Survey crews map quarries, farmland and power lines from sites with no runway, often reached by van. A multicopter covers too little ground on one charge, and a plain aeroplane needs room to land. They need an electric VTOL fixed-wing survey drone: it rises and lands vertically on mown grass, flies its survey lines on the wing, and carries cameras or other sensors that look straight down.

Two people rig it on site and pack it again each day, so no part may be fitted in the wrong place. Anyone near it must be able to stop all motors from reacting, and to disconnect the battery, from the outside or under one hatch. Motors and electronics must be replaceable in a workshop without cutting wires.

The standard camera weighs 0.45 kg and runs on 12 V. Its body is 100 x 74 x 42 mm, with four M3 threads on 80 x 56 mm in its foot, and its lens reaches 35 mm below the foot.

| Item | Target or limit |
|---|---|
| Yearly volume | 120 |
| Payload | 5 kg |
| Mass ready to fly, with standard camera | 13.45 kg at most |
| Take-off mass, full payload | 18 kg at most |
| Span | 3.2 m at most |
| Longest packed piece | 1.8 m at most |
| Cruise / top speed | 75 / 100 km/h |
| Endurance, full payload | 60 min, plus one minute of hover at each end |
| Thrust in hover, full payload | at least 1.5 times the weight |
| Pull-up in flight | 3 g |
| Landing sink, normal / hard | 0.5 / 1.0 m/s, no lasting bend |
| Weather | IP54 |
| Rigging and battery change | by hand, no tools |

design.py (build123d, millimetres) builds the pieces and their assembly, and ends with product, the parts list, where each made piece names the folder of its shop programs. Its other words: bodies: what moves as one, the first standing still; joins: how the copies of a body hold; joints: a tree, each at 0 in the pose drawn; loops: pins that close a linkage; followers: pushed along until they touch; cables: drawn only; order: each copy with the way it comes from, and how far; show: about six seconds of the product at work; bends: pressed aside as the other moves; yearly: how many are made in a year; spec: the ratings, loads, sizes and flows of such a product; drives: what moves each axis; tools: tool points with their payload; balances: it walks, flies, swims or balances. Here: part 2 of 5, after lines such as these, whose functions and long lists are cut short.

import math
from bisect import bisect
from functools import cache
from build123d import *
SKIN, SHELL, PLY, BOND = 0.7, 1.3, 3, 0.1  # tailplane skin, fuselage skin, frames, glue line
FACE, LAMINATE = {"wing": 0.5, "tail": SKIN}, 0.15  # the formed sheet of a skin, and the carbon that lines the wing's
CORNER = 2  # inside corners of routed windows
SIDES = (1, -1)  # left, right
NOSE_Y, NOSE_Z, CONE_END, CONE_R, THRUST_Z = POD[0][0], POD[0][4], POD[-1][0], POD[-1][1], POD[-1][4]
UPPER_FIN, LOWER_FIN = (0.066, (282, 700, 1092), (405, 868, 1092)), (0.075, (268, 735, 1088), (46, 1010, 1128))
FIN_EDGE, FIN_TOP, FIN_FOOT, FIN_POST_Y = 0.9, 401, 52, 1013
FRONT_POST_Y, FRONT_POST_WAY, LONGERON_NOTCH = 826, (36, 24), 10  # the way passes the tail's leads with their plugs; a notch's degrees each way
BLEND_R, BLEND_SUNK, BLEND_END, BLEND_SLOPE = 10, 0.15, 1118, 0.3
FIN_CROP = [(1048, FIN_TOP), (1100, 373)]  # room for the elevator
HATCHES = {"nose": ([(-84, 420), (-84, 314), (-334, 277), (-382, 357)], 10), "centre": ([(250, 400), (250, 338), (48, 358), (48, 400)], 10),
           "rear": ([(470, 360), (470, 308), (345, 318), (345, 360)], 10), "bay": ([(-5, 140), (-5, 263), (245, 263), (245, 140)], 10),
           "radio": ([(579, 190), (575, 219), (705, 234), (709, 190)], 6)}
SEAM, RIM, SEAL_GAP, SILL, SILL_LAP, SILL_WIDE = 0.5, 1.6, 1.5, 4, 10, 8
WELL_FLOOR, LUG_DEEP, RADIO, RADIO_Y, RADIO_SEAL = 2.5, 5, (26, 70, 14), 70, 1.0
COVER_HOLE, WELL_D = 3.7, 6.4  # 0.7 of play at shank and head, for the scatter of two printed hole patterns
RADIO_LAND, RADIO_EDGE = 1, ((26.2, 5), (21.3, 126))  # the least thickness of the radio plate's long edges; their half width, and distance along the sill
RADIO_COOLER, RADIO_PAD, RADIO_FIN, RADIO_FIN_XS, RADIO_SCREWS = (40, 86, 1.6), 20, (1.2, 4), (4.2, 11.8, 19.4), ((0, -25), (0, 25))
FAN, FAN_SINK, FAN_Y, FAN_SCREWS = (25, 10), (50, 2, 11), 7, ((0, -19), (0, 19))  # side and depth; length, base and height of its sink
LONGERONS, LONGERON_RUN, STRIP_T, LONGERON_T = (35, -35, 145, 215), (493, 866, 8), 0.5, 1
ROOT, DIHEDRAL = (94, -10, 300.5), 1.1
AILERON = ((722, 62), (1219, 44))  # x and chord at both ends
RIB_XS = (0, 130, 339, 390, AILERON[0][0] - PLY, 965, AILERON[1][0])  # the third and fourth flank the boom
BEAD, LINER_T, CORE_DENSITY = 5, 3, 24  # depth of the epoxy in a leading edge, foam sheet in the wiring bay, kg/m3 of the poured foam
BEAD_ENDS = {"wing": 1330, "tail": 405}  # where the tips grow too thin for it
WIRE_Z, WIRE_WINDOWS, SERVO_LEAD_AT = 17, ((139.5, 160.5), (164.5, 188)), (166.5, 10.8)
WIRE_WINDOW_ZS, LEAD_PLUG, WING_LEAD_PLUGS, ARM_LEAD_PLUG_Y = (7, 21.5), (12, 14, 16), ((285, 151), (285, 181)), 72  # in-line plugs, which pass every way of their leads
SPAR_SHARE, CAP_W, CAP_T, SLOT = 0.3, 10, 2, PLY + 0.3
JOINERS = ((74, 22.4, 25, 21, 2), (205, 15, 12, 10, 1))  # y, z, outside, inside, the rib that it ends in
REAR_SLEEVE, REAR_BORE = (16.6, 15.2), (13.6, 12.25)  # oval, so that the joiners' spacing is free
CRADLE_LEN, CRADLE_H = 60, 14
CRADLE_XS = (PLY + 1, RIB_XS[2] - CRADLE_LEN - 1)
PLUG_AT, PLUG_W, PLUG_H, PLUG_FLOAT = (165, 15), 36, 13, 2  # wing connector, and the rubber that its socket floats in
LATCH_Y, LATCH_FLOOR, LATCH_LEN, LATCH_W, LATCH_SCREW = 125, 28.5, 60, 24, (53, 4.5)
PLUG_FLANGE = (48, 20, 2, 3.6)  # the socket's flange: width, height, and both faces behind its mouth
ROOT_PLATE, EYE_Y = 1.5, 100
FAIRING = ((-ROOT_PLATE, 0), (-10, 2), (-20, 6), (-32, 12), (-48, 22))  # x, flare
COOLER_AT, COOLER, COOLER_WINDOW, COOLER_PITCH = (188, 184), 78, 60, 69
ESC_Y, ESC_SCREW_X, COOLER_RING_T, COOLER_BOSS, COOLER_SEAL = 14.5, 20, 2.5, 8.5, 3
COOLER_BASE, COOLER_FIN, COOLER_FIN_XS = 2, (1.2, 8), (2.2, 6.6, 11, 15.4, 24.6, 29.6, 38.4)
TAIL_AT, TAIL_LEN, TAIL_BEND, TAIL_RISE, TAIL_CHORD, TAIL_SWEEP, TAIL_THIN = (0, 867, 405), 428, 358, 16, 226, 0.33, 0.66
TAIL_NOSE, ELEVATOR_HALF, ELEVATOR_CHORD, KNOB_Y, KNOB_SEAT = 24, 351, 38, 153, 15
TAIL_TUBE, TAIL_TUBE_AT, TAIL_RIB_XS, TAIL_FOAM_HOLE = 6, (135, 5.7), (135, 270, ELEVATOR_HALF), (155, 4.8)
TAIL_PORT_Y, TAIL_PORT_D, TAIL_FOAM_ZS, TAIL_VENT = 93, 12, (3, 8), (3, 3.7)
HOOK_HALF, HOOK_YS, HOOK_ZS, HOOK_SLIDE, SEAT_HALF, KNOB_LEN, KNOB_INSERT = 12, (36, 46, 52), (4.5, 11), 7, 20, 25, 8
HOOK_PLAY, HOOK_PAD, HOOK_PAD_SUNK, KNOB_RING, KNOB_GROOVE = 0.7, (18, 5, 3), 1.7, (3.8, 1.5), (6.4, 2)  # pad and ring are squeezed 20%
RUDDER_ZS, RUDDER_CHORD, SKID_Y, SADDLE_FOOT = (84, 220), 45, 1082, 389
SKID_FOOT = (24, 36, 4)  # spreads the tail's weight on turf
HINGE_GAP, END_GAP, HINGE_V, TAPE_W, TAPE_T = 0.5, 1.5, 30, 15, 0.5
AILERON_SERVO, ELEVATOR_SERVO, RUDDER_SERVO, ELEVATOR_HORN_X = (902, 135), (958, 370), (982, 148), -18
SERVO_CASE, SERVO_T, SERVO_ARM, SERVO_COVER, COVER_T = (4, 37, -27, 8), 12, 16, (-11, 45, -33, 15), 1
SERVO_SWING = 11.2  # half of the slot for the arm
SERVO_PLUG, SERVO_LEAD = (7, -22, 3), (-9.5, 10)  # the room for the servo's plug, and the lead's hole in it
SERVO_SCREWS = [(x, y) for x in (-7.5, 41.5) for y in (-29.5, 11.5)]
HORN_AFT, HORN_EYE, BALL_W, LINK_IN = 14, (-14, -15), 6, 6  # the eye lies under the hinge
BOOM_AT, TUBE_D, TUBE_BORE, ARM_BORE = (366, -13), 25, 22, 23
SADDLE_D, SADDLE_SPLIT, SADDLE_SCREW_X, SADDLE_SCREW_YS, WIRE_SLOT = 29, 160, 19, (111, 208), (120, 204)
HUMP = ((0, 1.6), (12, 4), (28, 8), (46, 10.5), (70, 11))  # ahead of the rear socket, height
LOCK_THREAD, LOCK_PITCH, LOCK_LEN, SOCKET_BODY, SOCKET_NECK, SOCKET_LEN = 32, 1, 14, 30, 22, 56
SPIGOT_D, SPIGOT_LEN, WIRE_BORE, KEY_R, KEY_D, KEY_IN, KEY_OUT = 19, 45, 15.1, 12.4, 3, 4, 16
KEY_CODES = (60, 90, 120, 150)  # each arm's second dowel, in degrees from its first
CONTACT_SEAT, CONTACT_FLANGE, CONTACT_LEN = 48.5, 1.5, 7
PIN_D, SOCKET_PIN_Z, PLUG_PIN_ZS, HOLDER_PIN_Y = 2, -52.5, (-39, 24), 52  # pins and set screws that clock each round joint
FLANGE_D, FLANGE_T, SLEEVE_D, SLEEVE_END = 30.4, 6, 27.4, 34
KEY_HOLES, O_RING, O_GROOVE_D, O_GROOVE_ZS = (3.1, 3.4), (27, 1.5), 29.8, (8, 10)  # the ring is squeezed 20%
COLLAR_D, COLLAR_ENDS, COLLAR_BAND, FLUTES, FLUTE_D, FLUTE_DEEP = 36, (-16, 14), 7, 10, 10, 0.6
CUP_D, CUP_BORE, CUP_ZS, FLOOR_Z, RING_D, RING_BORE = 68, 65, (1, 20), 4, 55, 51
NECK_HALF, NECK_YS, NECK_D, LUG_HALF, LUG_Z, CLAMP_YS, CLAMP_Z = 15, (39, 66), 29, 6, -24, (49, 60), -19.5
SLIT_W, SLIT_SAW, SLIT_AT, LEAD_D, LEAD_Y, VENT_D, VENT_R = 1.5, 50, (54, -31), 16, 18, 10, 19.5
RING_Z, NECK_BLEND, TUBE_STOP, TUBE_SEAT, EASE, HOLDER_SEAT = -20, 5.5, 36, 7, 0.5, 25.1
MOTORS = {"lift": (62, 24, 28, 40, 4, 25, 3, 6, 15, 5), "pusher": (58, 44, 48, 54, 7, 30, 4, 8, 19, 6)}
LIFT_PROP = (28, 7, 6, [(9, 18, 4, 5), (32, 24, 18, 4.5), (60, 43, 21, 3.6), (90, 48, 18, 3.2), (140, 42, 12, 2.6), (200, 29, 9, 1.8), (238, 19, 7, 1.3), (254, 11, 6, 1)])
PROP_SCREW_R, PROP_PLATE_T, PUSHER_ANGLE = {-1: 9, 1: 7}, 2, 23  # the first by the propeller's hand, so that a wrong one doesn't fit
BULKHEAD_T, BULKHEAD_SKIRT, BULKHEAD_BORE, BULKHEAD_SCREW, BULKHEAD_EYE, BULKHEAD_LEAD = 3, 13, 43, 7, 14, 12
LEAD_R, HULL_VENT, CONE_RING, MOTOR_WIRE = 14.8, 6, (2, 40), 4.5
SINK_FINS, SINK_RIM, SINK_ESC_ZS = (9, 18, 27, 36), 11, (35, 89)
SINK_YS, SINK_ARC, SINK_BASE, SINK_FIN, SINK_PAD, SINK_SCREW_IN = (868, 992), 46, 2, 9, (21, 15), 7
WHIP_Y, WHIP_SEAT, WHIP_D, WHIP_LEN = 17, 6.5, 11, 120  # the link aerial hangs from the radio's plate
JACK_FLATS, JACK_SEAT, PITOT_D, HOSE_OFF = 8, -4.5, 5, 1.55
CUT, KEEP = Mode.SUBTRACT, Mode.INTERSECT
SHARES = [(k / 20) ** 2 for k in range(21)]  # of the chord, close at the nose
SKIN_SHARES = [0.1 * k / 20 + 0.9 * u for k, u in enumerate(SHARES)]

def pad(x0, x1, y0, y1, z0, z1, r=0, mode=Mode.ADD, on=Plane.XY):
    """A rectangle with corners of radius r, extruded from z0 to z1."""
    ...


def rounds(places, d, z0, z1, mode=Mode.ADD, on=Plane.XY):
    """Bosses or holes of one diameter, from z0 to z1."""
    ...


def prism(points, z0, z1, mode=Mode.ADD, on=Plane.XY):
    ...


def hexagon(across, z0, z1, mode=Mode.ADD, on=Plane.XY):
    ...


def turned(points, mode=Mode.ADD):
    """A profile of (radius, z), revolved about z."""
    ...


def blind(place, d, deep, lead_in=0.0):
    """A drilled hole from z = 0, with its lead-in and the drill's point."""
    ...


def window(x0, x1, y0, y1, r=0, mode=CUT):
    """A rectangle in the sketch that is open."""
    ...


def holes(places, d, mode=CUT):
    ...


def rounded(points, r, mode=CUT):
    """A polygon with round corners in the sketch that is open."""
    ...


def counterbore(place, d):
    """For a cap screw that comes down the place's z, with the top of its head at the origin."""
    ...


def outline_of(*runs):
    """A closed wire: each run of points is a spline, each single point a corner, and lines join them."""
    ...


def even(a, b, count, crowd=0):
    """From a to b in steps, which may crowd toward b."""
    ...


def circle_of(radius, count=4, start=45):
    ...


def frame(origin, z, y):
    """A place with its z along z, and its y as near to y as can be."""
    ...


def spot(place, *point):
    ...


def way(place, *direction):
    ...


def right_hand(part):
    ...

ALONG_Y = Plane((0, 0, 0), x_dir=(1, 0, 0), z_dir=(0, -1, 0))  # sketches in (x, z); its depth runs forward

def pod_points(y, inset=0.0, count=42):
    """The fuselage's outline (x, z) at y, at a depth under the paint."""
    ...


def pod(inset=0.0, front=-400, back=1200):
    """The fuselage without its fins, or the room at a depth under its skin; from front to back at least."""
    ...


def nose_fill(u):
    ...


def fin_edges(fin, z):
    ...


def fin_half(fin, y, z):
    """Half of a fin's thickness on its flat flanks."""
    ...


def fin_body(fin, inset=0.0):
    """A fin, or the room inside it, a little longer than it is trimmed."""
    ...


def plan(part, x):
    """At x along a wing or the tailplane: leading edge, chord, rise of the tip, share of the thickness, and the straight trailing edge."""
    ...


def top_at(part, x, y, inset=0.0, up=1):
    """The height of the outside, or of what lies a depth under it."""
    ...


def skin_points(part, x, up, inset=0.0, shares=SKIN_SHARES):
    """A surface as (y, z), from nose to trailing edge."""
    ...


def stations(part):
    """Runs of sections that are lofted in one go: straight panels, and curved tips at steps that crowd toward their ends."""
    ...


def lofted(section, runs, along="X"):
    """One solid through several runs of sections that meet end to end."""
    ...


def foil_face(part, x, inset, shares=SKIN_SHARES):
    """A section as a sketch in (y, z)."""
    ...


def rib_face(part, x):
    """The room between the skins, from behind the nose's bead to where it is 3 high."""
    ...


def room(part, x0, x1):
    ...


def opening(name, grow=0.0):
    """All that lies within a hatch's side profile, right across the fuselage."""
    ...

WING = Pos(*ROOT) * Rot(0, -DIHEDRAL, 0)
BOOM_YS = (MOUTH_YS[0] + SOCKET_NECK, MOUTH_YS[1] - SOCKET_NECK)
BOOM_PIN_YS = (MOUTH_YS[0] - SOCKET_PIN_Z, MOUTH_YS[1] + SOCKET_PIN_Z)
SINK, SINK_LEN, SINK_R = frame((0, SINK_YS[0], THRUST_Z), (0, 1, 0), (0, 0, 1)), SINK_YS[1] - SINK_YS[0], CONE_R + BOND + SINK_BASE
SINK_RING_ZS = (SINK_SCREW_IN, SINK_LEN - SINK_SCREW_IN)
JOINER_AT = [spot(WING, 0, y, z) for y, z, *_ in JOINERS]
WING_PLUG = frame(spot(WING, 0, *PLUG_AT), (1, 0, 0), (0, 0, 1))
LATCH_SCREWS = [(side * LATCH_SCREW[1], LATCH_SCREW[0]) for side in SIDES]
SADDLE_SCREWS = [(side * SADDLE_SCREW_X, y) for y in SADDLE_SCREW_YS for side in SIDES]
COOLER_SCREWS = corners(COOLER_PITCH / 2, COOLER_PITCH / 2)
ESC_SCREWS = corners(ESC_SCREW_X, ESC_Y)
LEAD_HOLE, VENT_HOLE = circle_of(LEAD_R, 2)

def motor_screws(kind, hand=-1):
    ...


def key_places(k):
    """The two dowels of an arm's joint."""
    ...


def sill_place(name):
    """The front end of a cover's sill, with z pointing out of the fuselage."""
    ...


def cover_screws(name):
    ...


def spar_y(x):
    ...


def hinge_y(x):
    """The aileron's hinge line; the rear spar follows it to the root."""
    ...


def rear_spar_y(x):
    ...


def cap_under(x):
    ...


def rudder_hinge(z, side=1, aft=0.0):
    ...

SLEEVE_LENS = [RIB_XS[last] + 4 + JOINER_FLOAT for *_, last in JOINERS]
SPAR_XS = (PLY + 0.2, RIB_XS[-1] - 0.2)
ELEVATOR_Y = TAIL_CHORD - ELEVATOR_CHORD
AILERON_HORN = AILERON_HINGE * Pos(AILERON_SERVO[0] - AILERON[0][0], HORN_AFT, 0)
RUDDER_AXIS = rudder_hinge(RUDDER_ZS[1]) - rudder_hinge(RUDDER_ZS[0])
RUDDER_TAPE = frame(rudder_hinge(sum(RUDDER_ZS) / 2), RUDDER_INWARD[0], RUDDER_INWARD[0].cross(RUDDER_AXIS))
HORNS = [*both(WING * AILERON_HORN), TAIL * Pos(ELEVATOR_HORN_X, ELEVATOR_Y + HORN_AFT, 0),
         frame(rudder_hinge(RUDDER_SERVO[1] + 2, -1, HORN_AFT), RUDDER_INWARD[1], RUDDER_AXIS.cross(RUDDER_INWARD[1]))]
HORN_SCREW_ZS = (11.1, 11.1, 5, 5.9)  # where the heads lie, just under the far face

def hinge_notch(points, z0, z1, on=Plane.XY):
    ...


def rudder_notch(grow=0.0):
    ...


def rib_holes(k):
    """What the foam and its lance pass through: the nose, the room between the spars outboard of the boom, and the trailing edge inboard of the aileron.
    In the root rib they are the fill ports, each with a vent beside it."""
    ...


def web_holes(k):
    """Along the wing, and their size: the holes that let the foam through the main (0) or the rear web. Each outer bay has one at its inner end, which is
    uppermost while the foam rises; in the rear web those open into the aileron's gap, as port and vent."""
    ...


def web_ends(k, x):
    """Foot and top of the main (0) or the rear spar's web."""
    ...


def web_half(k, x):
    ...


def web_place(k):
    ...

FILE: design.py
@cache
def make_web(k):
    """Slotted from below for the ribs"""
    along = lambda x: (x - SPAR_XS[0]) / way(web_place(k), 0, 1, 0).X
    xs = (SPAR_XS[0], *RIB_XS[1:-1], SPAR_XS[1])
    with BuildPart() as part:
        with BuildSketch(Plane.YZ):
            Polygon(*[(along(x), web_ends(k, x)[0]) for x in SPAR_XS], *[(along(x), web_ends(k, x)[1]) for x in xs[::-1]], align=None)
            for x in (x + PLY / 2 for x in RIB_XS[1:-1] if not k or x < AILERON[0][0]):
                window(along(x) - SLOT / 2, along(x) + SLOT / 2, 0, web_half(k, x) + BOND)
            holes([(along(x), web_half(k, x)) for x in web_holes(k)[0]], web_holes(k)[1])
        extrude(amount=PLY / 2, both=True)
    return part.part


@cache
def make_nose_bead(part_name):
    """Thickened epoxy that is laid along a leading edge before the skins close, and holds each on a land of 7 mm"""
    def section(x):
        chord, thick = plan(part_name, x)[1], plan(part_name, x)[3]
        shares = [deep / chord / thick for deep in even(0.6, BEAD, 4)]
        return (Plane.YZ.offset(x) * foil_face(part_name, x, FACE[part_name] + BOND / 2, shares)).outer_wire()
    runs = [[x for x in run if abs(x) < BEAD_ENDS[part_name]] for run in stations(part_name)]
    with BuildPart() as part:
        add(lofted(section, runs))
    return part.part


def make_right_nose_bead():
    return right_hand(make_nose_bead("wing"))


def spar_line(y_at, ahead, behind, x0, x1):
    return [(x0, y_at(x0) - ahead), (x1, y_at(x1) - ahead), (x1, y_at(x1) + behind), (x0, y_at(x0) + behind)]


def rib_wall(x, openings):
    """Takes a rib's room out of the foam, but for its openings."""
    with BuildSketch(Plane.YZ.offset(x - BOND)) as wall:
        window(-50, 400, -10, 60, mode=Mode.ADD)
        openings()
    extrude(wall.sketch, PLY + 2 * BOND, dir=(1, 0, 0), mode=CUT)


SERVO_LEAD_TURN = AILERON_SERVO[0] + SERVO_CASE[1] + SERVO_PLUG[0] + 14


@cache
def make_left_core():
    """Foam that bonds to both skins, so that they can't buckle. The closed wing stands on its tip in its moulds, and a lance is drawn back through the ribs as it pours;
    ports and vents are then trimmed and sealed with resin. The wiring bay stays empty"""
    root, tip, (y, z) = 2 * BOND, RIB_XS[-1] - BOND, SERVO_LEAD_AT
    with BuildPart() as part:
        add(room("wing", root, tip))
        prism([(0, spar_y(0)), (RIB_XS[3] + 1, spar_y(RIB_XS[3] + 1)), (RIB_XS[3] + 1, rear_spar_y(RIB_XS[3] + 1)), (0, rear_spar_y(0))], -5, 60, CUT)
        prism(spar_line(rear_spar_y, 0, 150, RIB_XS[4] + 1, tip + 1), -5, 60, CUT)
        for k, y_at in enumerate((spar_y, rear_spar_y)):
            with BuildPart(mode=CUT):
                prism(spar_line(y_at, PLY / 2 + BOND, PLY / 2 + BOND, 0, tip + 1), -5, 60)
                rounds([(x, web_half(k, x)) for x in web_holes(k)[0]], web_holes(k)[1] - 1, 0, -400, CUT, ALONG_Y)
        for height, low, high in ((lambda x: SKIN + BOND, -3, CAP_T + BOND), (cap_under, -BOND, CAP_T + 3)):
            pad(-CAP_W / 2 - BOND, CAP_W / 2 + BOND, -CAP_LEN / 2 - 3, CAP_LEN / 2 + 3, low, high, mode=CUT, on=Plane(cap_place(height)))
        for k in range(len(RIB_XS) - 1):
            rib_wall(RIB_XS[k], lambda: rib_holes(k))
        sleeve = Plane(WING.inverse() * across(*JOINER_AT[0]))
        rounds([(0, 0)], JOINERS[0][2] + 2.2, 0, SLEEVE_LENS[0] + 1, CUT, sleeve)
        pad(0, 40, -40, 40, 0, RIB_XS[JOINERS[0][4]] + 1, mode=CUT, on=sleeve)
        (x0, x1, y0, y1), (x, at) = SERVO_COVER, AILERON_SERVO
        pad(x + x0 - 4.2, x + x1 + 4.2, at + y0 - 4.2, at + y1 + 4.2, -2, SKIN + SERVO_T + 1.4, mode=CUT)
        with BuildSketch(Plane.XY.offset(z - 1.6)) as lead:
            window(RIB_XS[3] - 5, SERVO_LEAD_TURN + 1.6, at + SERVO_LEAD[0] - 1.6, y + 1.6, 10, Mode.ADD)
            window(RIB_XS[3] - 30, SERVO_LEAD_TURN - 1.6, at + SERVO_LEAD[0] + 1.6, y - 1.6, 7)
            window(0, x + x1, 0, y - 5)
            window(0, RIB_XS[3] + 10, 0, 400)
            window(RIB_XS[3], RIB_XS[3] + 11, y - 1.6, y + 1.6, mode=Mode.ADD)
        extrude(lead.sketch, 3.2, dir=(0, 0, 1), mode=CUT)
    return part.part


def make_right_core():
    return right_hand(make_left_core())


def liner_plan(k):
    """Between the spars, in the first (0) or second bay."""
    xs = (RIB_XS[k] + PLY + 0.3, RIB_XS[k + 1] - 0.3)
    return [*((x, spar_y(x) + CAP_W / 2 + 0.3) for x in xs), *((x, rear_spar_y(x) - PLY / 2 - 0.3) for x in xs[::-1])]


@cache
def make_roof_liner(k):
    """Glass-faced foam sheet that makes a sandwich of the upper skin over the wiring bay"""
    def section(x, front, back):
        return outline_of(*([(x, y, top_at("wing", x, y, inset)) for y in even(*ends, 8)] for inset, ends in ((SKIN + BOND, (front, back)), (SKIN + BOND + LINER_T, (back, front)))))
    a, b, c, d = liner_plan(k)
    with BuildPart() as part:
        add(Solid.make_loft([section(*a, d[1]), section(*b, c[1])], True))
        if k == 0:
            pad(-5, LATCH_LEN + 2.5, LATCH_Y - 30, LATCH_Y + LATCH_W / 2 + 3.5, 0, 50, mode=CUT)
    return part.part


def make_right_roof_liner(k):
    return right_hand(make_roof_liner(k))


def make_floor_liner(k):
    """The same on the flat lower skin; z runs along the wing"""
    (x, y), half = COOLER_AT, COOLER / 2 + 0.3
    with BuildPart() as part:
        with BuildSketch(Plane.YZ):
            add(Face(Wire.make_polygon([(b, a) for a, b in liner_plan(k)[::-1]])))
            window(y - half, y + half + 30, x - half, x + half)
        extrude(amount=LINER_T / 2, both=True)
    return part.part


def make_rear_sleeve():
    """Holds the rear joiner up and down only"""
    length = SLEEVE_LENS[1]
    with BuildPart() as part:
        with BuildSketch():
            SlotOverall(*REAR_SLEEVE)
        extrude(amount=length)
        with BuildSketch():
            SlotOverall(*REAR_BORE)
        extrude(amount=length - 2, mode=CUT)
        chamfer(part.faces().sort_by(Axis.Z)[0].inner_wires()[0].edges(), 0.6)
    return part.part


def make_socket_bed():
    """Centres the wing's floating socket, and seals round it against the root rib"""
    with BuildPart() as part:
        with BuildSketch(Plane.YZ):
            window(-PLUG_W / 2 - PLUG_FLOAT, PLUG_W / 2 + PLUG_FLOAT, -PLUG_H / 2 - PLUG_FLOAT, PLUG_H / 2 + PLUG_FLOAT, 2, Mode.ADD)
            window(-PLUG_W / 2, PLUG_W / 2, -PLUG_H / 2, PLUG_H / 2, 1)
        extrude(amount=1, both=True)
    return part.part


def make_cradle(k):
    """Hands the joiner's load from each end of its sleeve to the spar's web; z runs along the sleeve"""
    y, _, d, *_ = JOINERS[0]
    web = lambda along: spar_y(CRADLE_XS[k] + along) - PLY / 2 - BOND - y
    with BuildPart() as part:
        prism([(0, 0), (web(0), 0), (web(CRADLE_LEN), CRADLE_LEN), (0, CRADLE_LEN)], -CRADLE_H / 2, CRADLE_H / 2, on=Plane.YZ)
        rounds([(0, 0)], d + 2 + 2 * BOND, 0, CRADLE_LEN, CUT)
    return part.part


def make_root_plate():
    """The fuselage's face for the wing, with the tongue that the latch pulls on, and an eye."""
    eye = (EYE_Y, top_at("wing", 0, EYE_Y) + 3)
    with BuildPart() as part:
        with BuildSketch(Plane.YZ):
            add(foil_face("wing", 0, 0))
            holes([eye], 10, Mode.ADD)
            holes([eye], 4)
            for side in SIDES:
                window(LATCH_Y + side * 6, LATCH_Y + side * 9.5, LATCH_FLOOR + 2, 60)
            window(PLUG_AT[0] - PLUG_W / 2 - PLUG_FLOAT, PLUG_AT[0] + PLUG_W / 2 + PLUG_FLOAT, PLUG_AT[1] - PLUG_H / 2 - PLUG_FLOAT, PLUG_AT[1] + PLUG_H / 2 + PLUG_FLOAT, 2)
            for y, z, d, *_ in JOINERS:
                holes([(y, z)], d + 2.3)
        extrude(amount=ROOT_PLATE / 2, both=True)
    return part.part

@cache
def make_left_fairing():
    """Blends the wing's section into the pod; the pocket for the latch's bail is walled off from its hollow.
    A seat that bears on the pod backs the flange of the wing's socket, and the root plate shuts it in"""
    (wide, high, _, back), socket = PLUG_FLANGE, Plane(WING.inverse() * WING_PLUG)
    def section(x, flare):
        side = lambda up: [(y + flare * (2 * u ** 3 - (1 - u) ** 12), z + up * flare * (1 - 0.9 * u ** 4) * (1 - 0.6 * (1 - u) ** 12)) for u, (y, z) in zip(SKIN_SHARES, skin_points("wing", 0, up))]
        return outline_of([(x - BOND, *p) for p in (*side(1)[::-1], *side(-1))])
    with BuildPart() as part:
        add(Solid.make_loft([section(*row) for row in FAIRING]))
        add(WING.inverse() * pod(-BOND, -60, 380), mode=CUT)
        with BuildSketch(Plane.YZ):
            add(foil_face("wing", 0, 2, [0.02 + 0.86 * u for u in SHARES]))
            window(LATCH_Y - 12, PLUG_AT[0], LATCH_FLOOR - 2, 60)
            window(PLUG_AT[0] - wide / 2 - 3, PLUG_AT[0] + wide / 2 + 3, -5, 60)
        extrude(amount=-60, mode=CUT)
        pad(-20, 0, LATCH_Y - 10, LATCH_Y + 10, LATCH_FLOOR, 60, mode=CUT)
        pad(-wide / 2 - 0.8, wide / 2 + 0.8, -high / 2 - 0.8, high / 2 + 0.8, -back - BOND, 0, 2, CUT, socket)
        pad(-PLUG_W / 2 - 1, PLUG_W / 2 + 1, -PLUG_H / 2 - 1, PLUG_H / 2 + 1, -30, 0, CORNER, CUT, socket)
    return part.part


def make_right_fairing():
    return right_hand(make_left_fairing())


@cache
def make_left_latch_tray():
    screws = [(x, LATCH_Y + y) for y, x in LATCH_SCREWS]
    with BuildPart() as part:
        pad(PLY + BOND, LATCH_LEN + 2, LATCH_Y - LATCH_W / 2 - 3, LATCH_Y + LATCH_W / 2 + 3, LATCH_FLOOR - 1.5, 50)
        add(room("wing", 0, LATCH_LEN + 5), mode=KEEP)
        pad(-10, LATCH_LEN, LATCH_Y - LATCH_W / 2, LATCH_Y + LATCH_W / 2, LATCH_FLOOR, 50, 3, CUT)
        rounds(screws, 6, LATCH_FLOOR - 8, LATCH_FLOOR)
        rounds(screws, 1.75, LATCH_FLOOR - 7, LATCH_FLOOR, CUT)
    return part.part


def make_right_latch_tray():
    return right_hand(make_left_latch_tray())


def make_cooling_plate():
    """An extrusion with its fins along the flight; z runs along them."""
    thick, high = COOLER_FIN
    with BuildPart() as part:
        with BuildSketch():
            window(-COOLER / 2, COOLER / 2, -COOLER_BASE, 0, mode=Mode.ADD)
            for x in (side * x for x in COOLER_FIN_XS for side in SIDES):
                window(x - thick / 2, x + thick / 2, -COOLER_BASE - high, 0, mode=Mode.ADD)
        extrude(amount=COOLER / 2, both=True)
        rounds(COOLER_SCREWS, 2.5, 0, COOLER_BASE, CUT, ALONG_Y)
        rounds(ESC_SCREWS, 3.4, 0, COOLER_BASE, CUT, ALONG_Y)
    return part.part


def make_cooler_seal():
    """Lies in the skin's window, between plate and ring"""
    with BuildPart() as part:
        for half, r, mode in ((COOLER_WINDOW / 2 + COOLER_SEAL - 0.2, 6, Mode.ADD), (COOLER_WINDOW / 2 + 0.2, 3, CUT)):
            pad(-half, half, -half, half, 0, 1.2, r, mode)
    return part.part


def make_cooler_ring():
    """Takes the cooling plate's screws inside the skin"""
    with BuildPart() as part:
        pad(-COOLER / 2, COOLER / 2, -COOLER / 2, COOLER / 2, 0, COOLER_RING_T, 4)
        pad(-COOLER_WINDOW / 2, COOLER_WINDOW / 2, -COOLER_WINDOW / 2, COOLER_WINDOW / 2, 0, COOLER_RING_T, 3, CUT)
        rounds(COOLER_SCREWS, 6, 0, COOLER_BOSS)
        rounds(COOLER_SCREWS, 1.75, 0, COOLER_BOSS, CUT)
    return part.part


@cache
def make_left_hardpoint():
    """Ties the boom's saddles to both spars, and to a rib on each side, which hands their twist to the skins"""
    def between(half, behind, ahead=0):
        return [*((x, spar_y(BOOM_AT[0] + x) + behind + BOND) for x in (-half, half)), *((x, rear_spar_y(BOOM_AT[0] + x) - PLY / 2 - BOND - ahead) for x in (half, -half))]
    floor, half, wall = SKIN + BOND, RIB_XS[3] - BOOM_AT[0] - BOND, 3
    with BuildPart() as part:
        prism(between(half, CAP_W / 2 + BOND), floor, floor + wall)
        prism(between(half, PLY / 2), floor + CAP_T + BOND, 12)
        prism(between(half - wall, CAP_W / 2 + 1, wall), floor + wall, 12, CUT)
        for x, y in SADDLE_SCREWS:
            pad(x - 4.5, x + 4.5, y - 4.5, y + 4.5, floor, floor + 7, 2)
        rounds(SADDLE_SCREWS, 4, 0, 10, CUT)
        pad(-12, 12, WIRE_SLOT[0] - 3, WIRE_SLOT[1] + 3, 0, 10, 6, CUT)
        for ends in WIRE_WINDOWS:
            pad(-half, -12, *ends, WIRE_WINDOW_ZS[0], 12, mode=CUT)
        pad(12, half, SERVO_LEAD_AT[0] - 3, SERVO_LEAD_AT[0] + 3, SERVO_LEAD_AT[1] - 2, 12, mode=CUT)
    return part.part


def make_right_hardpoint():
    return right_hand(make_left_hardpoint())


def saddle_body(y0, y1, top, screw_y):
    with BuildSketch(ALONG_Y.offset(-y0)) as section:
        holes([(0, BOOM_AT[1])], SADDLE_D, Mode.ADD)
        window(-SADDLE_D / 2, SADDLE_D / 2, BOOM_AT[1], top, mode=Mode.ADD)
    extrude(section.sketch, y1 - y0, dir=(0, 1, 0))
    pad(-SADDLE_SCREW_X - 5, SADDLE_SCREW_X + 5, screw_y - 9, screw_y + 9, -3, 1, 4)


def saddle_seats(slot, top):
    with BuildSketch(Plane.YZ) as wing:
        add(foil_face("wing", BOOM_AT[0] - SADDLE_D / 2 - 1, -BOND / 2))
    extrude(wing.sketch, 40, both=True, mode=CUT)
    rounds([(0, BOOM_AT[1])], TUBE_D + 0.2, 0, -400, CUT, ALONG_Y)
    pad(-8, 8, *slot, -5, top, mode=CUT)
    rounds(SADDLE_SCREWS, 3.4, -4, 0, CUT)
    rounds([(0, y - ROOT[1]) for y in BOOM_PIN_YS], PIN_D + 0.6, BOOM_AT[1] - SADDLE_D, BOOM_AT[1], CUT)  # glue takes up the dihedral


def make_front_saddle():
    with BuildPart() as part:
        saddle_body(BOOM_YS[0] - ROOT[1] + BOND, SADDLE_SPLIT, 12, SADDLE_SCREW_YS[0])
        saddle_seats((28, SADDLE_SPLIT), 5)
    return part.part


def make_rear_saddle():
    """Its hump reaches over the trailing edge, and ends in a lip that lies on the wing."""
    back, low = BOOM_YS[1] - ROOT[1] - BOND, BOOM_AT[1] - SADDLE_D / 2 + 0.1
    with BuildPart() as part:
        ends = (back - HUMP[-1][0] + 8, back - 27)
        prism([*((y, top_at("wing", BOOM_AT[0] - SADDLE_D / 2, y) + 1.3) for y in ends), *((y, -5) for y in ends[::-1])], -SADDLE_D, SADDLE_D, on=Plane.YZ)
        pad(-13, 13, ends[0], back - 22, -5, 30, 11, KEEP)
        saddle_body(SADDLE_SPLIT + 0.2, back, BOOM_AT[1] + 1, SADDLE_SCREW_YS[1])
        pad(-SADDLE_D / 2, SADDLE_D / 2, SADDLE_SPLIT + 0.2, back - 32, BOOM_AT[1], 1)
        for ahead, top in HUMP:
            with BuildSketch(ALONG_Y.offset(ahead - back)):
                with Locations((0, (low + top) / 2)):
                    SlotOverall(top - low, SADDLE_D - 0.4, rotation=90)
        loft()
        saddle_seats((SADDLE_SPLIT, back - 25), 1)
    return part.part


# ---------------------------------------------------------------- control surfaces

def surface_section(part, x, hinge):
    """Runs of (y, z) round a control surface; the V gap opens upward from the hinge."""
    nose, back = hinge, plan(part, x)[4]
    for _ in range(4):
        nose = hinge + math.tan(math.radians(HINGE_V)) * top_at(part, x, nose)
    return [(hinge, 0)], [(y, top_at(part, x, y)) for y in even(nose, back, 5)], [(back, 0)]


def aileron_sections():
    return {x: surface_section("wing", x, hinge_y(x)) for x in (AILERON[0][0] + END_GAP, AILERON[1][0] - END_GAP)}


@cache
def make_left_aileron():
    with BuildPart() as part:
        for x, runs in aileron_sections().items():
            with BuildSketch(Plane.YZ.offset(x)):
                add(Face(outline_of(*runs)))
        loft(ruled=True)
        counterbore(AILERON_HORN * Pos(0, 0, HORN_SCREW_ZS[0]), 2)
    return part.part


def make_right_aileron():
    return right_hand(make_left_aileron())


def elevator_section():
    hinge, upper, heel = surface_section("tail", ELEVATOR_HALF, ELEVATOR_Y)
    return [*hinge, *heel, upper[-1], upper[0]]


def make_elevator():
    with BuildPart() as part:
        prism(elevator_section(), END_GAP - ELEVATOR_HALF, ELEVATOR_HALF - END_GAP, on=Plane.YZ)
        counterbore(Pos(ELEVATOR_HORN_X, ELEVATOR_Y + HORN_AFT, HORN_SCREW_ZS[2]), 2)
    return part.part


def make_rudder():
    """Hinged on the left flank, with its V gap on the right."""
    low, high = RUDDER_ZS[0] + END_GAP, RUDDER_ZS[1] - END_GAP
    with BuildPart() as part:
        add(fin_body(LOWER_FIN))
        prism([(rudder_hinge(low).Y, low), (CONE_END, low), (CONE_END, high), (rudder_hinge(high).Y, high)], -10, 10, KEEP, Plane.YZ)
        prism([(2, -1.2), (-14, 8.4), (-14, -5), (2, -5)], -90, 90, CUT, Plane(frame(RUDDER_TAPE.position, RUDDER_AXIS, (0, 1, 0))))
        counterbore(HORNS[3] * Pos(0, 0, HORN_SCREW_ZS[3]), 2)
    return part.part


def make_rudder_post():
    """Closes the fin round the rudder"""
    with BuildPart() as part:
        add(fin_body(LOWER_FIN, SHELL + BOND))
        prism(rudder_notch(5), -10, 10, KEEP, Plane.YZ)
        hinge_notch(rudder_notch(0.05), -10, 10, Plane.YZ)
        prism([(rudder_hinge(z).Y + aft, z) for z, aft in ((60, 24), (60, 80), (240, 80), (240, 24))], -10, 10, CUT, Plane.YZ)
    return part.part


def horn_blade(x0, x1):
    y, z = HORN_EYE
    prism([(-5, -1), (y - 2.8, z + 2), (y + 2, z - 3), (7, -3), (7, -1)], x0, x1, on=Plane.YZ)
    rounds([HORN_EYE], 7.5, x0, x1, on=Plane.YZ)
    rounds([HORN_EYE], 2.1, x0, x1, CUT, Plane.YZ)


def make_horn():
    with BuildPart() as part:
        pad(-6, 6, -5, 8, -1.6, 0, 2)
        rounds([(0, 0)], 5.5, -8, 0)
        horn_blade(-1, 1)
        rounds([(0, 0)], 2, -7.2, 0, CUT)  # M2
    return part.part


def make_elevator_horn():
    """Forked, for the pin that is pulled by hand when the tailplane comes off"""
    inner = -1 - BALL_W - 2 * BOND
    with BuildPart() as part:
        add(make_horn())
        pad(inner - 4, -1.5, -5, 8, -1.6, 0, 2)
        horn_blade(inner - 2, inner)
    return part.part


@cache
def make_servo_frame():
    """Bonded inside the skin and closed away from it; the cover clamps the servo in its pocket, beside its plug"""
    x0, x1, y0, y1 = SERVO_COVER
    a, b, c, d = SERVO_CASE
    with BuildPart() as part:
        pad(x0 - 4, x1 + 4, y0 - 4, y1 + 4, 0, 1.5, 5)
        pad(-3.5, b + 1.6, c - 1.6, SERVO_SWING + 1.3, 0, SERVO_T + 1.1, 1)
        pad(b, b + SERVO_PLUG[0] + 1.6, SERVO_PLUG[1] - 1.6, SERVO_PLUG[2] + 1.6, 0, SERVO_T + 1.1, 1)
        rounds(SERVO_SCREWS, 6, 0, 7.5)
        rounds(SERVO_SCREWS, 1.75, 0, 6.5, CUT)
        pad(a - BOND, b + BOND, c - BOND, d + BOND, 0, SERVO_T, mode=CUT)
        pad(-2.3, a, -SERVO_SWING, SERVO_SWING, 0, SERVO_T, mode=CUT)
        pad(b, b + SERVO_PLUG[0], *SERVO_PLUG[1:], 0, SERVO_T, mode=CUT)
        rounds([SERVO_LEAD], 2.7, b, x1 + 4, CUT, Plane.YZ)  # the lead is glued in
    return part.part


def make_mirrored_servo_frame():
    return right_hand(make_servo_frame())


def make_servo_cover():
    x0, x1, y0, y1 = SERVO_COVER
    with BuildPart() as part:
        with BuildSketch(Plane.YZ):
            window(y0, y1, x0, x1, 2.6, Mode.ADD)
            window(-SERVO_SWING, SERVO_SWING, -1.5, 3, 1.5)
            holes([(y, x) for x, y in SERVO_SCREWS], 2.4)
        extrude(amount=COVER_T / 2, both=True)
    return part.part


# ---------------------------------------------------------------- tail

TAIL_SPAR_Y, TAIL_BLOCK_Y = ELEVATOR_Y - HINGE_GAP - BOND - PLY, HOOK_YS[0] - HOOK_SLIDE - 4


def tail_rib_holes():
    """What the foam passes through, ahead of the spar tube and behind it."""
    window(TAIL_TUBE_AT[0] - 29, TAIL_TUBE_AT[0] - 8, *TAIL_FOAM_ZS, 2)
    holes([TAIL_FOAM_HOLE], 4)


def tail_block_ways(play=0.0):
    """The block's hollow over the fill port, and a window from it into each half of the tailplane."""
    front, back = HOOK_YS[2] + 8, TAIL_TUBE_AT[0] - 9
    pad(4 - SEAT_HALF + play, SEAT_HALF - 4 - play, front + play, back - play, -6, 31, 4, CUT)
    pad(front + 12 + play, back - 12 - play, TAIL_FOAM_ZS[0] + play, TAIL_FOAM_ZS[1] + 4 - play, -SEAT_HALF - 1, SEAT_HALF + 1, 3, CUT, Plane.YZ)


def make_tail_rib(k):
    """The inner two are threaded on the spar tube, the last closes the elevator's gap"""
    with BuildPart() as part:
        with BuildSketch(Plane.YZ):
            add(rib_face("tail", TAIL_RIB_XS[k] + PLY))
            if TAIL_RIB_XS[k] < ELEVATOR_HALF:
                window(TAIL_SPAR_Y - BOND, TAIL_CHORD, 0, 30)
                holes([TAIL_TUBE_AT], TAIL_TUBE + 0.2)
                tail_rib_holes()
        extrude(amount=PLY / 2, both=True)
    return part.part


def make_tail_spar():
    """With a vent for the foam at the outer end of each bay"""
    half = ELEVATOR_HALF - BOND
    top = lambda x: min(top_at("tail", at, TAIL_SPAR_Y + PLY, SKIN + BOND) for at in (x, TAIL_NOSE))
    with BuildPart() as part:
        prism([(-half, SKIN + BOND), (half, SKIN + BOND), *((x, top(x)) for x in (half, TAIL_NOSE, -TAIL_NOSE, -half))], -PLY, 0, on=ALONG_Y)
        rounds([(side * (x - 10), TAIL_VENT[1]) for x in TAIL_RIB_XS for side in SIDES], TAIL_VENT[0], -PLY, 0, CUT, ALONG_Y)
    return part.part


def make_tail_block():
    """Its ramped lip slides forward under the saddle's hook. An O-ring under the washer brakes the thumb screw, and keeps it in the tailplane"""
    half, (front, neck, nose), lip, roof = HOOK_HALF + 0.4, HOOK_YS, HOOK_ZS[0] - HOOK_PLAY, HOOK_ZS[1] + HOOK_PLAY
    with BuildPart() as part:
        add(room("tail", -SEAT_HALF, SEAT_HALF))
        pad(-SEAT_HALF - 1, SEAT_HALF + 1, TAIL_BLOCK_Y, TAIL_SPAR_Y - BOND, 0, 30, mode=KEEP)
        rounds([(0, KNOB_Y)], 14, 5, KNOB_SEAT)
        tail_block_ways()
        for side in SIDES:
            pad(side * 10, side * (SEAT_HALF - 3), TAIL_TUBE_AT[0] + 8, TAIL_SPAR_Y - 5, 0, 30, 3, CUT)
        prism([(front - HOOK_SLIDE - 0.5, 0), (neck + 0.6, 0), (neck + 0.6, lip - 1.3), (neck + 2.8, lip), (nose + 0.8, lip),
               (nose + 0.8, roof), (front - HOOK_SLIDE - 0.5, roof)], -half, half, CUT, Plane.YZ)
        rounds([(0, KNOB_Y)], 4.4, 0, KNOB_SEAT, CUT)
        rounds([(0, KNOB_Y)], KNOB_GROOVE[0], KNOB_SEAT - KNOB_GROOVE[1], KNOB_SEAT, CUT)
        rounds([TAIL_TUBE_AT], TAIL_TUBE + 0.2, -SEAT_HALF, SEAT_HALF, CUT, Plane.YZ)
    return part.part


def make_tail_core():
    """Foam that is poured through the block into the closed tailplane, which stands on its nose"""
    end, reach = ELEVATOR_HALF - BOND, TAIL_RIB_XS[1] + 5.2
    with BuildPart() as part:
        add(lofted(lambda x: (Plane.YZ.offset(x) * rib_face("tail", x)).outer_wire(), [[-end, -TAIL_NOSE], even(-TAIL_NOSE, TAIL_NOSE, 4), [TAIL_NOSE, end]]))
        pad(-end - 1, end + 1, TAIL_SPAR_Y - BOND, TAIL_CHORD, -5, 30, mode=CUT)
        with BuildPart(mode=CUT):
            pad(-SEAT_HALF - BOND, SEAT_HALF + BOND, TAIL_BLOCK_Y - BOND, TAIL_CHORD, -5, 30)
            tail_block_ways(BOND)
        rounds([TAIL_TUBE_AT], TAIL_TUBE + 0.2, -reach, reach, CUT, Plane.YZ)
        for x in TAIL_RIB_XS[:2]:
            for face in (x, -x - PLY):
                rib_wall(face, tail_rib_holes)
    return part.part


def make_tail_saddle():
    """Plugs the top of the fin and seats the tailplane, which a hook with a rubber pad holds down in front and the thumb screw's insert behind."""
    (_, y, z), (front, neck, nose), crop = TAIL_AT, HOOK_YS, FIN_CROP[0]
    heel = tuple((a + b) / 2 for a, b in zip(*FIN_CROP))  # glue closes the slit behind it
    with BuildPart() as part:
        mouth = split(fin_body(UPPER_FIN, SHELL + BOND), Plane.XY.offset(FIN_TOP + BOND), Keep.BOTTOM, Mode.PRIVATE).faces().sort_by(Axis.Z)[-1]
        extrude(mouth, 30, dir=(0, 0, -1))
        prism([(y - 10, SADDLE_FOOT), (crop[0], SADDLE_FOOT), (heel[0], heel[1] - 4), heel, crop, (crop[0] - 8, z), (y - 10, z)], -20, 20, KEEP, Plane.YZ)
        with BuildSketch(Plane.XY.offset(FIN_TOP + BOND)):
            edge = [(14, y + 10), (SEAT_HALF, y + front), (SEAT_HALF, y + KNOB_Y + 12), (8, crop[0] - 1)]
            rounded([*edge, *((-a, b) for a, b in edge[::-1])], 6, Mode.ADD)
        extrude(amount=z - FIN_TOP - BOND)
        hook = [(front, -1), (neck, -1), (neck, HOOK_ZS[0]), (nose - 1.5, HOOK_ZS[0]), (nose, HOOK_ZS[0] + 0.8), (nose, HOOK_ZS[1] - 1), (nose - 1, HOOK_ZS[1]), (front + 1, HOOK_ZS[1]), (front, HOOK_ZS[1] - 1)]
        prism([(y + a, z + b) for a, b in hook], -HOOK_HALF, HOOK_HALF, on=Plane.YZ)
        pad(-5, 5, y + nose + 4, y + 108, SADDLE_FOOT, FIN_TOP, 3, CUT)
        rounds([(0, y + KNOB_Y)], 4.4, SADDLE_FOOT, z, CUT)
        rounds([(0, y + KNOB_Y)], 5, z - KNOB_INSERT - 1, z, CUT)
        pad(-HOOK_PAD[0] / 2 - 0.3, HOOK_PAD[0] / 2 + 0.3, y + nose - HOOK_PAD[1] - 0.3, y + nose, z + 1, z + HOOK_ZS[0] + HOOK_PAD_SUNK, mode=CUT)
    return part.part


def make_fin_post():
    """Joins both fins across the tail boom"""
    def flanks(fin, zs):
        return [(side * (fin_half(fin, FIN_POST_Y + PLY, z) - SHELL - BOND), z) for side in SIDES for z in zs[::side]]
    with BuildPart() as part:
        with BuildSketch(ALONG_Y):
            holes([(0, THRUST_Z)], 2 * (CONE_R - SHELL - BOND), Mode.ADD)
            Polygon(*flanks(UPPER_FIN, (THRUST_Z, SADDLE_FOOT - BOND)), align=None)
            Polygon(*flanks(LOWER_FIN, (RUDDER_ZS[0] + 6, THRUST_Z)), align=None)
            holes([(0, THRUST_Z)], 34)
        extrude(amount=-PLY)
    return part.part


def make_front_fin_post():
    """Joins both fins ahead of the heat sink's window, and keeps the tail boom round when the skid is pushed sideways.
    It ends at the fins' beads, and the longerons are bedded in its notches with thickened epoxy"""
    inset, back = SHELL + BOND, FRONT_POST_Y + PLY
    def half(fin, z):
        front, rear = fin_edges(fin, z)
        return (fin_half(fin, back, z) - inset) * nose_fill((FRONT_POST_Y - 2 * SHELL - front) / (rear - front))
    def tongue(fin):
        _, (z0, root, _), (z1, tip, _) = fin
        end = z0 + (z1 - z0) * (FRONT_POST_Y - 2 * BEAD - EASE - root) / (tip - root)
        return Face(outline_of(*([(side * half(fin, z), z) for z in even(z0, end, 10)[::side]] for side in SIDES)))
    ring = [Vector(p) for p in pod_points(back, inset, 360)]
    with BuildPart() as part:
        with BuildSketch(ALONG_Y) as outline:
            add([Face(Wire([Edge.make_spline(ring[::10], periodic=True)])), tongue(UPPER_FIN), tongue(LOWER_FIN)])
            fillet([v for v in outline.vertices() if CONE_R / 2 < abs(v.Y - THRUST_Z) < CONE_R], BLEND_R / 2)
            for angle in LONGERONS:
                SlotArc(Edge.make_three_point_arc(*(ring[angle + k * LONGERON_NOTCH] for k in (-1, 0, 1))), 2 * LONGERON_T + BOND, mode=CUT)
            with Locations((0, THRUST_Z)):
                SlotOverall(*FRONT_POST_WAY, rotation=90, mode=CUT)
        extrude(amount=-PLY)
    return part.part


def make_fin_shoe():
    """Closes the foot of the ventral fin, and takes its wear."""
    cut = lambda inset, z: split(fin_body(LOWER_FIN, inset), Plane.XY.offset(z), Keep.TOP, Mode.PRIVATE).faces().sort_by(Axis.Z)[0]
    with BuildPart() as part:
        add(fin_body(LOWER_FIN))
        pad(-20, 20, 900, CONE_END, 0, FIN_FOOT - BOND, mode=KEEP)
        extrude(cut(SHELL + 4 * BOND, FIN_FOOT - 1), 5, dir=(0, 0, 1))
        pad(-20, 20, SKID_Y + 20, CONE_END, FIN_FOOT - BOND, RUDDER_ZS[0], mode=CUT)
    return part.part


def make_skid():
    """Straddles the foot of the ventral fin, and keeps a hanging pusher blade 25 mm off the ground."""
    foot, top, (wide, long, thick) = LOWER_FIN[2][0], LOWER_FIN[2][0] + 32, SKID_FOOT
    with BuildPart() as part:
        prism([(-4.5, 1), (4.5, 1), (6.5, foot - 2), (6.5, top), (-6.5, top), (-6.5, foot - 2)], -SKID_Y - 9, -SKID_Y + 9, on=ALONG_Y)
        prism([(SKID_Y + y, z) for y, z in ((-4, 0), (8, 0), (7, foot + 14), (10, top + 2), (-10, top + 2), (-6, foot + 14))], -10, 10, KEEP, Plane.YZ)
        pad(-wide / 2, wide / 2, SKID_Y + 2 - long / 2, SKID_Y + 2 + long / 2, 0, thick, 10)
        chamfer(part.edges().group_by(Axis.Z)[0], 1.5)
        prism([(side * (fin_half(LOWER_FIN, y, foot) + BOND), y) for side in SIDES for y in (SKID_Y - 12, SKID_Y + 12)[::side]], foot - BOND, top + 2, CUT)
    return part.part


def make_cone_ring():
    """Bonded into the tail cone: it laps the seams, bears the bulkhead's screws, and keeps the motor's heat from the skin.
    Its front is eased where the roots of the fins run out"""
    (wall, length), outside = CONE_RING, CONE_R - SHELL - BOND
    with BuildPart() as part:
        turned([(outside, 0), (outside, -length / 2), (outside - EASE, -length / 2 - 4), (outside - EASE, -length), (outside - wall, -length), (outside - wall, -EASE), (outside - wall + EASE, 0)])
        for x, y in circle_of(CONE_R):
            rounds([(0, 0)], 3.2, -8, 0, CUT, Plane((x, y, -BULKHEAD_SCREW), z_dir=(x, y, 0)))
    return part.part


SKIRT_R = CONE_R - SHELL - CONE_RING[0] - 2 * BOND


def make_bulkhead():
    thread, skirt, bore = MOTORS["pusher"][6], SKIRT_R, BULKHEAD_BORE / 2
    with BuildPart() as part:
        turned([(BULKHEAD_EYE / 2, 0), (bore, 0), (bore, -BULKHEAD_SKIRT), (skirt - 1, -BULKHEAD_SKIRT), (skirt, 1 - BULKHEAD_SKIRT), (skirt, BOND),
                (CONE_R, BOND), (CONE_R, BULKHEAD_T - EASE), (CONE_R - EASE, BULKHEAD_T), (BULKHEAD_EYE / 2, BULKHEAD_T)])
        rounds(motor_screws("pusher"), thread + 0.5, -1, BULKHEAD_T, CUT)
        rounds([LEAD_HOLE], BULKHEAD_LEAD, -1, BULKHEAD_T, CUT)  # the motor's leads
        rounds([VENT_HOLE], HULL_VENT, -1, BULKHEAD_T, CUT)  # the hull breathes through a membrane
        for x, y in circle_of(CONE_R):
            rounds([(0, 0)], 3, -8, 0, CUT, Plane((x, y, -BULKHEAD_SCREW), z_dir=(x, y, 0)))
    return part.part


def make_heat_sink():
    """An extrusion that wraps the tail boom, with a plain rim round its fins; its pad reaches the pusher's controller inside."""
    with BuildPart() as part:
        with BuildSketch():
            Circle(SINK_R)
            Circle(SINK_R - SINK_BASE, mode=CUT)
            Polygon((0, 0), *circle_of(60, 1, -SINK_ARC), *circle_of(60, 1, SINK_ARC), align=None, mode=KEEP)
            Polygon((SINK_PAD[0], -SINK_PAD[1]), *(p for a in (-31, -15, 0, 15, 31) for p in circle_of(SINK_R - 1, 1, a)), SINK_PAD, align=None)
        extrude(amount=SINK_LEN)
        with BuildSketch(Plane.XY.offset(SINK_RIM)):
            for angle in (side * a for a in SINK_FINS for side in SIDES):
                with Locations(Rot(0, 0, angle) * Pos(SINK_R + SINK_FIN / 2 - 0.5, 0)):
                    Rectangle(SINK_FIN + 1, 1.3)
        extrude(amount=SINK_LEN - 2 * SINK_RIM)
        rounds([(0, z) for z in (*SINK_RING_ZS, *SINK_ESC_ZS)], 3.4, 0, 40, CUT, Plane.YZ)
    return part.part


def make_sink_ring():
    """Stiffens the boom at each end of its window, and takes a screw of the heat sink"""
    with BuildPart() as part:
        with BuildSketch():
            Ellipse(CONE_R - SHELL - 1.5 * BOND, CONE_R - SHELL - 1)  # clear of the fins' roots
        extrude(amount=5, both=True)
        with BuildSketch(Plane.XY.offset(-5)):
            Circle(CONE_R - 4.5)
            window(SINK_PAD[0] - 7, 40, -40, 40)
        extrude(amount=10, mode=CUT)
        pad(SINK_PAD[0], 40, -40, 40, -5, 5, mode=CUT)
        rounds([(0, 0)], 4, 0, 30, CUT, Plane.YZ)
    return part.part

# ---------------------------------------------------------------- arms

def make_socket(k):
    """Bonded into the boom, and clocked by the set screw that holds its contacts; the collar screws onto its M32 x 1 mouth, and only its own arm finds both dowel holes."""
    thread, body, spigot, bore = LOCK_THREAD / 2, SOCKET_BODY / 2, TUBE_BORE / 2 - 0.05, SPIGOT_D / 2 + 0.025
    with BuildPart() as part:
        turned([(bore + EASE, 0), (thread - 0.8, 0), (thread, -0.8), (thread, 1 - LOCK_LEN), (body, -LOCK_LEN), (body, -SOCKET_NECK), (spigot, -SOCKET_NECK),
                (spigot, EASE - SOCKET_LEN), (spigot - EASE, -SOCKET_LEN), (WIRE_BORE / 2, -SOCKET_LEN), (WIRE_BORE / 2, -CONTACT_SEAT), (bore, -CONTACT_SEAT), (bore, -EASE)])
        for place, d in zip(key_places(k), KEY_HOLES):
            blind(place, d, -KEY_OUT - 1, 0.4)
        rounds([(0, SOCKET_PIN_Z)], PIN_D, 0, body, CUT, ALONG_Y)  # M2
    return part.part


PLUG_KEY_PLACES = [key_places(0)[0], *(key_places(k)[1] for k in range(len(KEY_CODES)))]


def make_arm_plug():
    """Bonded and pinned onto the arm; two dowels in its flange keep the motor upright, and enter 9 mm before the contacts do."""
    spigot, flange, sleeve, seat = SPIGOT_D / 2, FLANGE_D / 2, SLEEVE_D / 2, TUBE_D / 2 + 0.05
    with BuildPart() as part:
        turned([(WIRE_BORE / 2, -SPIGOT_LEN), (spigot - 0.8, -SPIGOT_LEN), (spigot, 0.8 - SPIGOT_LEN), (spigot, 0), (flange, 0), (flange, FLANGE_T), (sleeve, FLANGE_T),
                (sleeve, SLEEVE_END - 0.3), (sleeve - 0.3, SLEEVE_END), (seat + 0.3, SLEEVE_END), (seat, SLEEVE_END - 0.3), (seat, TUBE_SEAT), (WIRE_BORE / 2, TUBE_SEAT)])
        for place in PLUG_KEY_PLACES:
            blind(place, KEY_D + 0.05, KEY_IN)
        for z, d in zip(PLUG_PIN_ZS, (PIN_D, PIN_D + 0.05)):  # M2 for the contacts' set screw, and the arm's pin
            rounds([(0, z)], d, 0, flange, CUT, Plane.YZ)
        rounds([(0, PLUG_PIN_ZS[1])], PIN_D + 0.05, -flange, 0, CUT, Plane.YZ)  # the arm's pin changes sides with the propeller's hand
    return part.part


def make_collar():
    """Draws the arm's flange onto the socket; an O-ring in its nose keeps it from shaking loose."""
    (back, front), outside, thread, bore = COLLAR_ENDS, COLLAR_D / 2, LOCK_THREAD / 2, SLEEVE_D / 2 + 0.2
    with BuildPart() as part:
        turned([(thread + 0.3, back), (outside - EASE, back), (outside, back + EASE), (outside, front - 2), (outside - 2, front), (bore, front), (bore, FLANGE_T),
                (thread + 0.2, FLANGE_T), (thread + 0.2, 0), (thread, 0), (thread, back + 0.3)])
        rounds([(0, 0)], O_GROOVE_D, *O_GROOVE_ZS, CUT)
        rounds(circle_of(outside + FLUTE_D / 2 - FLUTE_DEEP, FLUTES, 0), FLUTE_D, back + COLLAR_BAND, front, CUT)
    return part.part


def make_holder(hand):
    """A cup for the motor on a slit neck that a pin clocks and two screws clamp to the arm."""
    def blended(d, half, y0, y1, z0, z1, on=Plane.XY):
        with BuildSketch(on.offset(z0)) as outline:
            Circle(d / 2)
            window(-half, half, y0, y1, mode=Mode.ADD)
            fillet([v for v in outline.vertices() if abs(math.hypot(v.X, v.Y) - d / 2) < 0.01 and abs(abs(v.X) - half) < 0.01], NECK_BLEND)
        extrude(outline.sketch, z1 - z0, dir=on.z_dir)
    thread = MOTORS["lift"][6]
    with BuildPart() as part:
        rounds([(0, 0)], CUP_D, *CUP_ZS)
        rounds([(0, 0)], RING_D, RING_Z, CUP_ZS[0])
        blended(CUP_D, NECK_HALF, 0, NECK_YS[0], CUP_ZS[0], NECK_D / 2)
        blended(RING_D, NECK_HALF, 0, NECK_YS[0], -NECK_D / 2, CUP_ZS[0])
        blended(NECK_D, LUG_HALF, LUG_Z, 0, -NECK_YS[1], -NECK_YS[0], ALONG_Y)
        rounds([(0, 0)], CUP_BORE, FLOOR_Z, CUP_ZS[1], CUT)
        rounds([(0, 0)], RING_BORE, RING_Z, CUP_ZS[0], CUT)
        rounds(motor_screws("lift", hand), thread + 0.4, 0, FLOOR_Z, CUT)
        rounds([(0, 0), *circle_of(VENT_R, start=180)[:3]], VENT_D, 0, FLOOR_Z, CUT)
        rounds([(0, 0)], HOLDER_SEAT, -NECK_YS[1], -TUBE_STOP, CUT, ALONG_Y)
        chamfer(part.edges().filter_by(GeomType.CIRCLE).group_by(Axis.Y)[-1].sort_by(SortBy.RADIUS).filter_by(lambda e: abs(e.radius - TUBE_D / 2) < 0.1), EASE)
        rounds([(0, 0)], LEAD_D, -TUBE_STOP, -LEAD_Y, CUT, ALONG_Y)
        rounds([SLIT_AT], SLIT_SAW, -SLIT_W / 2, SLIT_W / 2, CUT, Plane.YZ)
        rounds([(HOLDER_PIN_Y, 0)], PIN_D + 0.05, 0, -hand * NECK_HALF, CUT, Plane.YZ)
        rounds([(y, CLAMP_Z) for y in CLAMP_YS], 3.4, 0, LUG_HALF, CUT, Plane.YZ)
        rounds([(y, CLAMP_Z) for y in CLAMP_YS], 3, -LUG_HALF, 0, CUT, Plane.YZ)
    return part.part


def make_prop_plate():
    with BuildPart() as part:
        with BuildSketch():
            SlotOverall(LIFT_PROP[0], 16, rotation=90)
            holes([(0, 0)], LIFT_PROP[2] + 0.4)
            with Locations(*circle_of(sum(PROP_SCREW_R.values()) / 2, 2, 90)):  # slots for either hand
                SlotOverall(3.2 + PROP_SCREW_R[-1] - PROP_SCREW_R[1], 3.2, rotation=90, mode=CUT)
        extrude(amount=PROP_PLATE_T)
    return part.part


# ---------------------------------------------------------------- hatches

def layer(name, depth):
    """The fuselage round a hatch, at a depth under the paint."""
    ys = [y for y, _ in HATCHES[name][0]]
    return pod(depth, min(ys) - SILL_LAP, max(ys) + SILL_LAP)


def inside(name, depth, feature):
    """Returns as much of a feature as lies deeper than depth."""
    with BuildPart() as part:
        feature()
    return part.part & layer(name, depth)


def cover_shell(name):
    """A piece of the skin with a rim turned in."""
    add(layer(name, 0) & opening(name, -SEAM))
    add(layer(name, SHELL) & opening(name, -SEAM - RIM), mode=CUT)
    add(layer(name, SILL_WIDE), mode=CUT)


def sill_frame(name):
    """A ledge for the seal, with a lap that is bonded inside the skin"""
    add(layer(name, SHELL + 1.5 * BOND) & opening(name, SILL_LAP))
    add(opening(name, SEAL_GAP), mode=CUT)
    add(layer(name, 2 * SHELL) - opening(name, SILL), mode=CUT)
    add(layer(name, SILL_WIDE), mode=CUT)


def screw_wells(name):
    rounds(cover_screws(name), COVER_HOLE, 0, 30, CUT, Plane(sill_place(name)))
    rounds(cover_screws(name), WELL_D, WELL_FLOOR, 30, CUT, Plane(sill_place(name)))


def rim_edge(name):
    """The inner edge of a cover's rim where it is still 0.8 thick, in the plane of the sill."""
    def point(along):
        _, y, z = spot(sill_place(name), 0, along, SEAM + RIM - 0.8)
        arch = pod_points(y, SILL_WIDE, 120)[:31]
        (x0, z0), (x1, z1) = next(pair for pair in zip(arch, arch[1:]) if pair[1][1] > z)
        return x0 + (x1 - x0) * (z - z0) / (z1 - z0), along
    left = [point(along) for along in even(8, math.dist(*HATCHES[name][0][1:3]) - 8, 12)]
    return [*left, *((-x, y) for x, y in left[::-1])]


def make_cover(name):
    with BuildPart() as part:
        cover_shell(name)
        prism(rim_edge(name), 0, SEAM + RIM + 1, CUT, Plane(sill_place(name)))
        add(inside(name, 0.6, lambda: rounds(cover_screws(name), 9, SEAM, 30, on=Plane(sill_place(name)))))
        screw_wells(name)
    return part.part


def make_sill(name):
    on = Plane(sill_place(name))
    def ears():
        rounds(cover_screws(name), 9, -6, SEAM, on=on)
        for x, y in cover_screws(name):
            pad(x, x + math.copysign(25, x), y - 4, y + 4, -6, -SEAL_GAP - 0.3, on=on)
    with BuildPart() as part:
        sill_frame(name)
        add(inside(name, SHELL + 0.6, ears))
        rounds(cover_screws(name), 4, -6, SEAM, CUT, on)
    return part.part


WHIP = sill_place("radio") * Pos(0, WHIP_Y, WHIP_SEAT)


def make_radio_plate():
    on = Plane(sill_place("radio"))
    with BuildPart() as part:
        add(layer("radio", 0))
        prism([*RADIO_EDGE, *((-x, y) for x, y in RADIO_EDGE[::-1])], 0, SEAM + RADIO_LAND, on=on)  # a land where the belly would run out to a knife edge
        add(opening("radio", -SEAM), mode=KEEP)
        screw_wells("radio")
        rounds([(0, WHIP_Y)], WHIP_D + 3, WELL_FLOOR, WHIP_SEAT, on=on)
        rounds([(0, WHIP_Y)], 6.6, 0, 30, CUT, on)
        hexagon(JACK_FLATS + 0.3, -10, JACK_SEAT, CUT, Plane(WHIP))
        for w, floor in ((RADIO_PAD, 0), (RADIO_COOLER[0], WELL_FLOOR)):
            pad(-w / 2 - 0.3, w / 2 + 0.3, RADIO_Y - RADIO_COOLER[1] / 2 - 0.3, RADIO_Y + RADIO_COOLER[1] / 2 + 0.3, floor, 30, mode=CUT, on=on)
    return part.part


def make_radio_cooler():
    """An extrusion with low ribs along the flight; z runs along them. Its pad reaches through the plate, which the radio's screws clamp between the two"""
    (w, long, base), (thick, high) = RADIO_COOLER, RADIO_FIN
    with BuildPart() as part:
        with BuildSketch():
            window(-w / 2, w / 2, 0, base, mode=Mode.ADD)
            window(-RADIO_PAD / 2, RADIO_PAD / 2, SEAM - WELL_FLOOR, base, mode=Mode.ADD)
            for x in (side * x for x in RADIO_FIN_XS for side in SIDES):
                window(x - thick / 2, x + thick / 2, 0, base + high, mode=Mode.ADD)
        extrude(amount=long / 2, both=True)
        rounds(RADIO_SCREWS, 3.4, -base, WELL_FLOOR, CUT, ALONG_Y)
    return part.part


FAN_TAPS = [(x, FAN_Y + y) for x, y in FAN_SCREWS]


def make_radio():
    """Tapped below for its cooler, and in its lid for the fan."""
    with BuildPart() as part:
        add(make_block(*RADIO, 2, RADIO_SCREWS))
        rounds(FAN_TAPS, 3, RADIO[2] - 5, RADIO[2], CUT)
    return part.part


def make_radio_fan():
    """Gives the radio's heat to the air in the hull: on the ground, its 8 W leave it 30 K over the day's temperature
    The blades are left out"""
    (side, deep), (long, base, high) = FAN, FAN_SINK
    with BuildPart() as part:
        pad(-side / 2, side / 2, -side / 2, side / 2, high, high + deep, 2)
        rounds([(0, 0)], side - 2, high, high + deep, CUT)
        rounds([(0, 0)], side / 2, high, high + deep - 1)
        pad(-side / 2, side / 2, -long / 2, long / 2, 0, base)
        for x in (hand * x for x in even(3.6, side / 2 - 0.5, 2) for hand in SIDES):
            pad(x - 0.5, x + 0.5, -long / 2, long / 2, base, high)
        rounds(FAN_SCREWS, 3.4, 0, base, CUT)
    return part.part
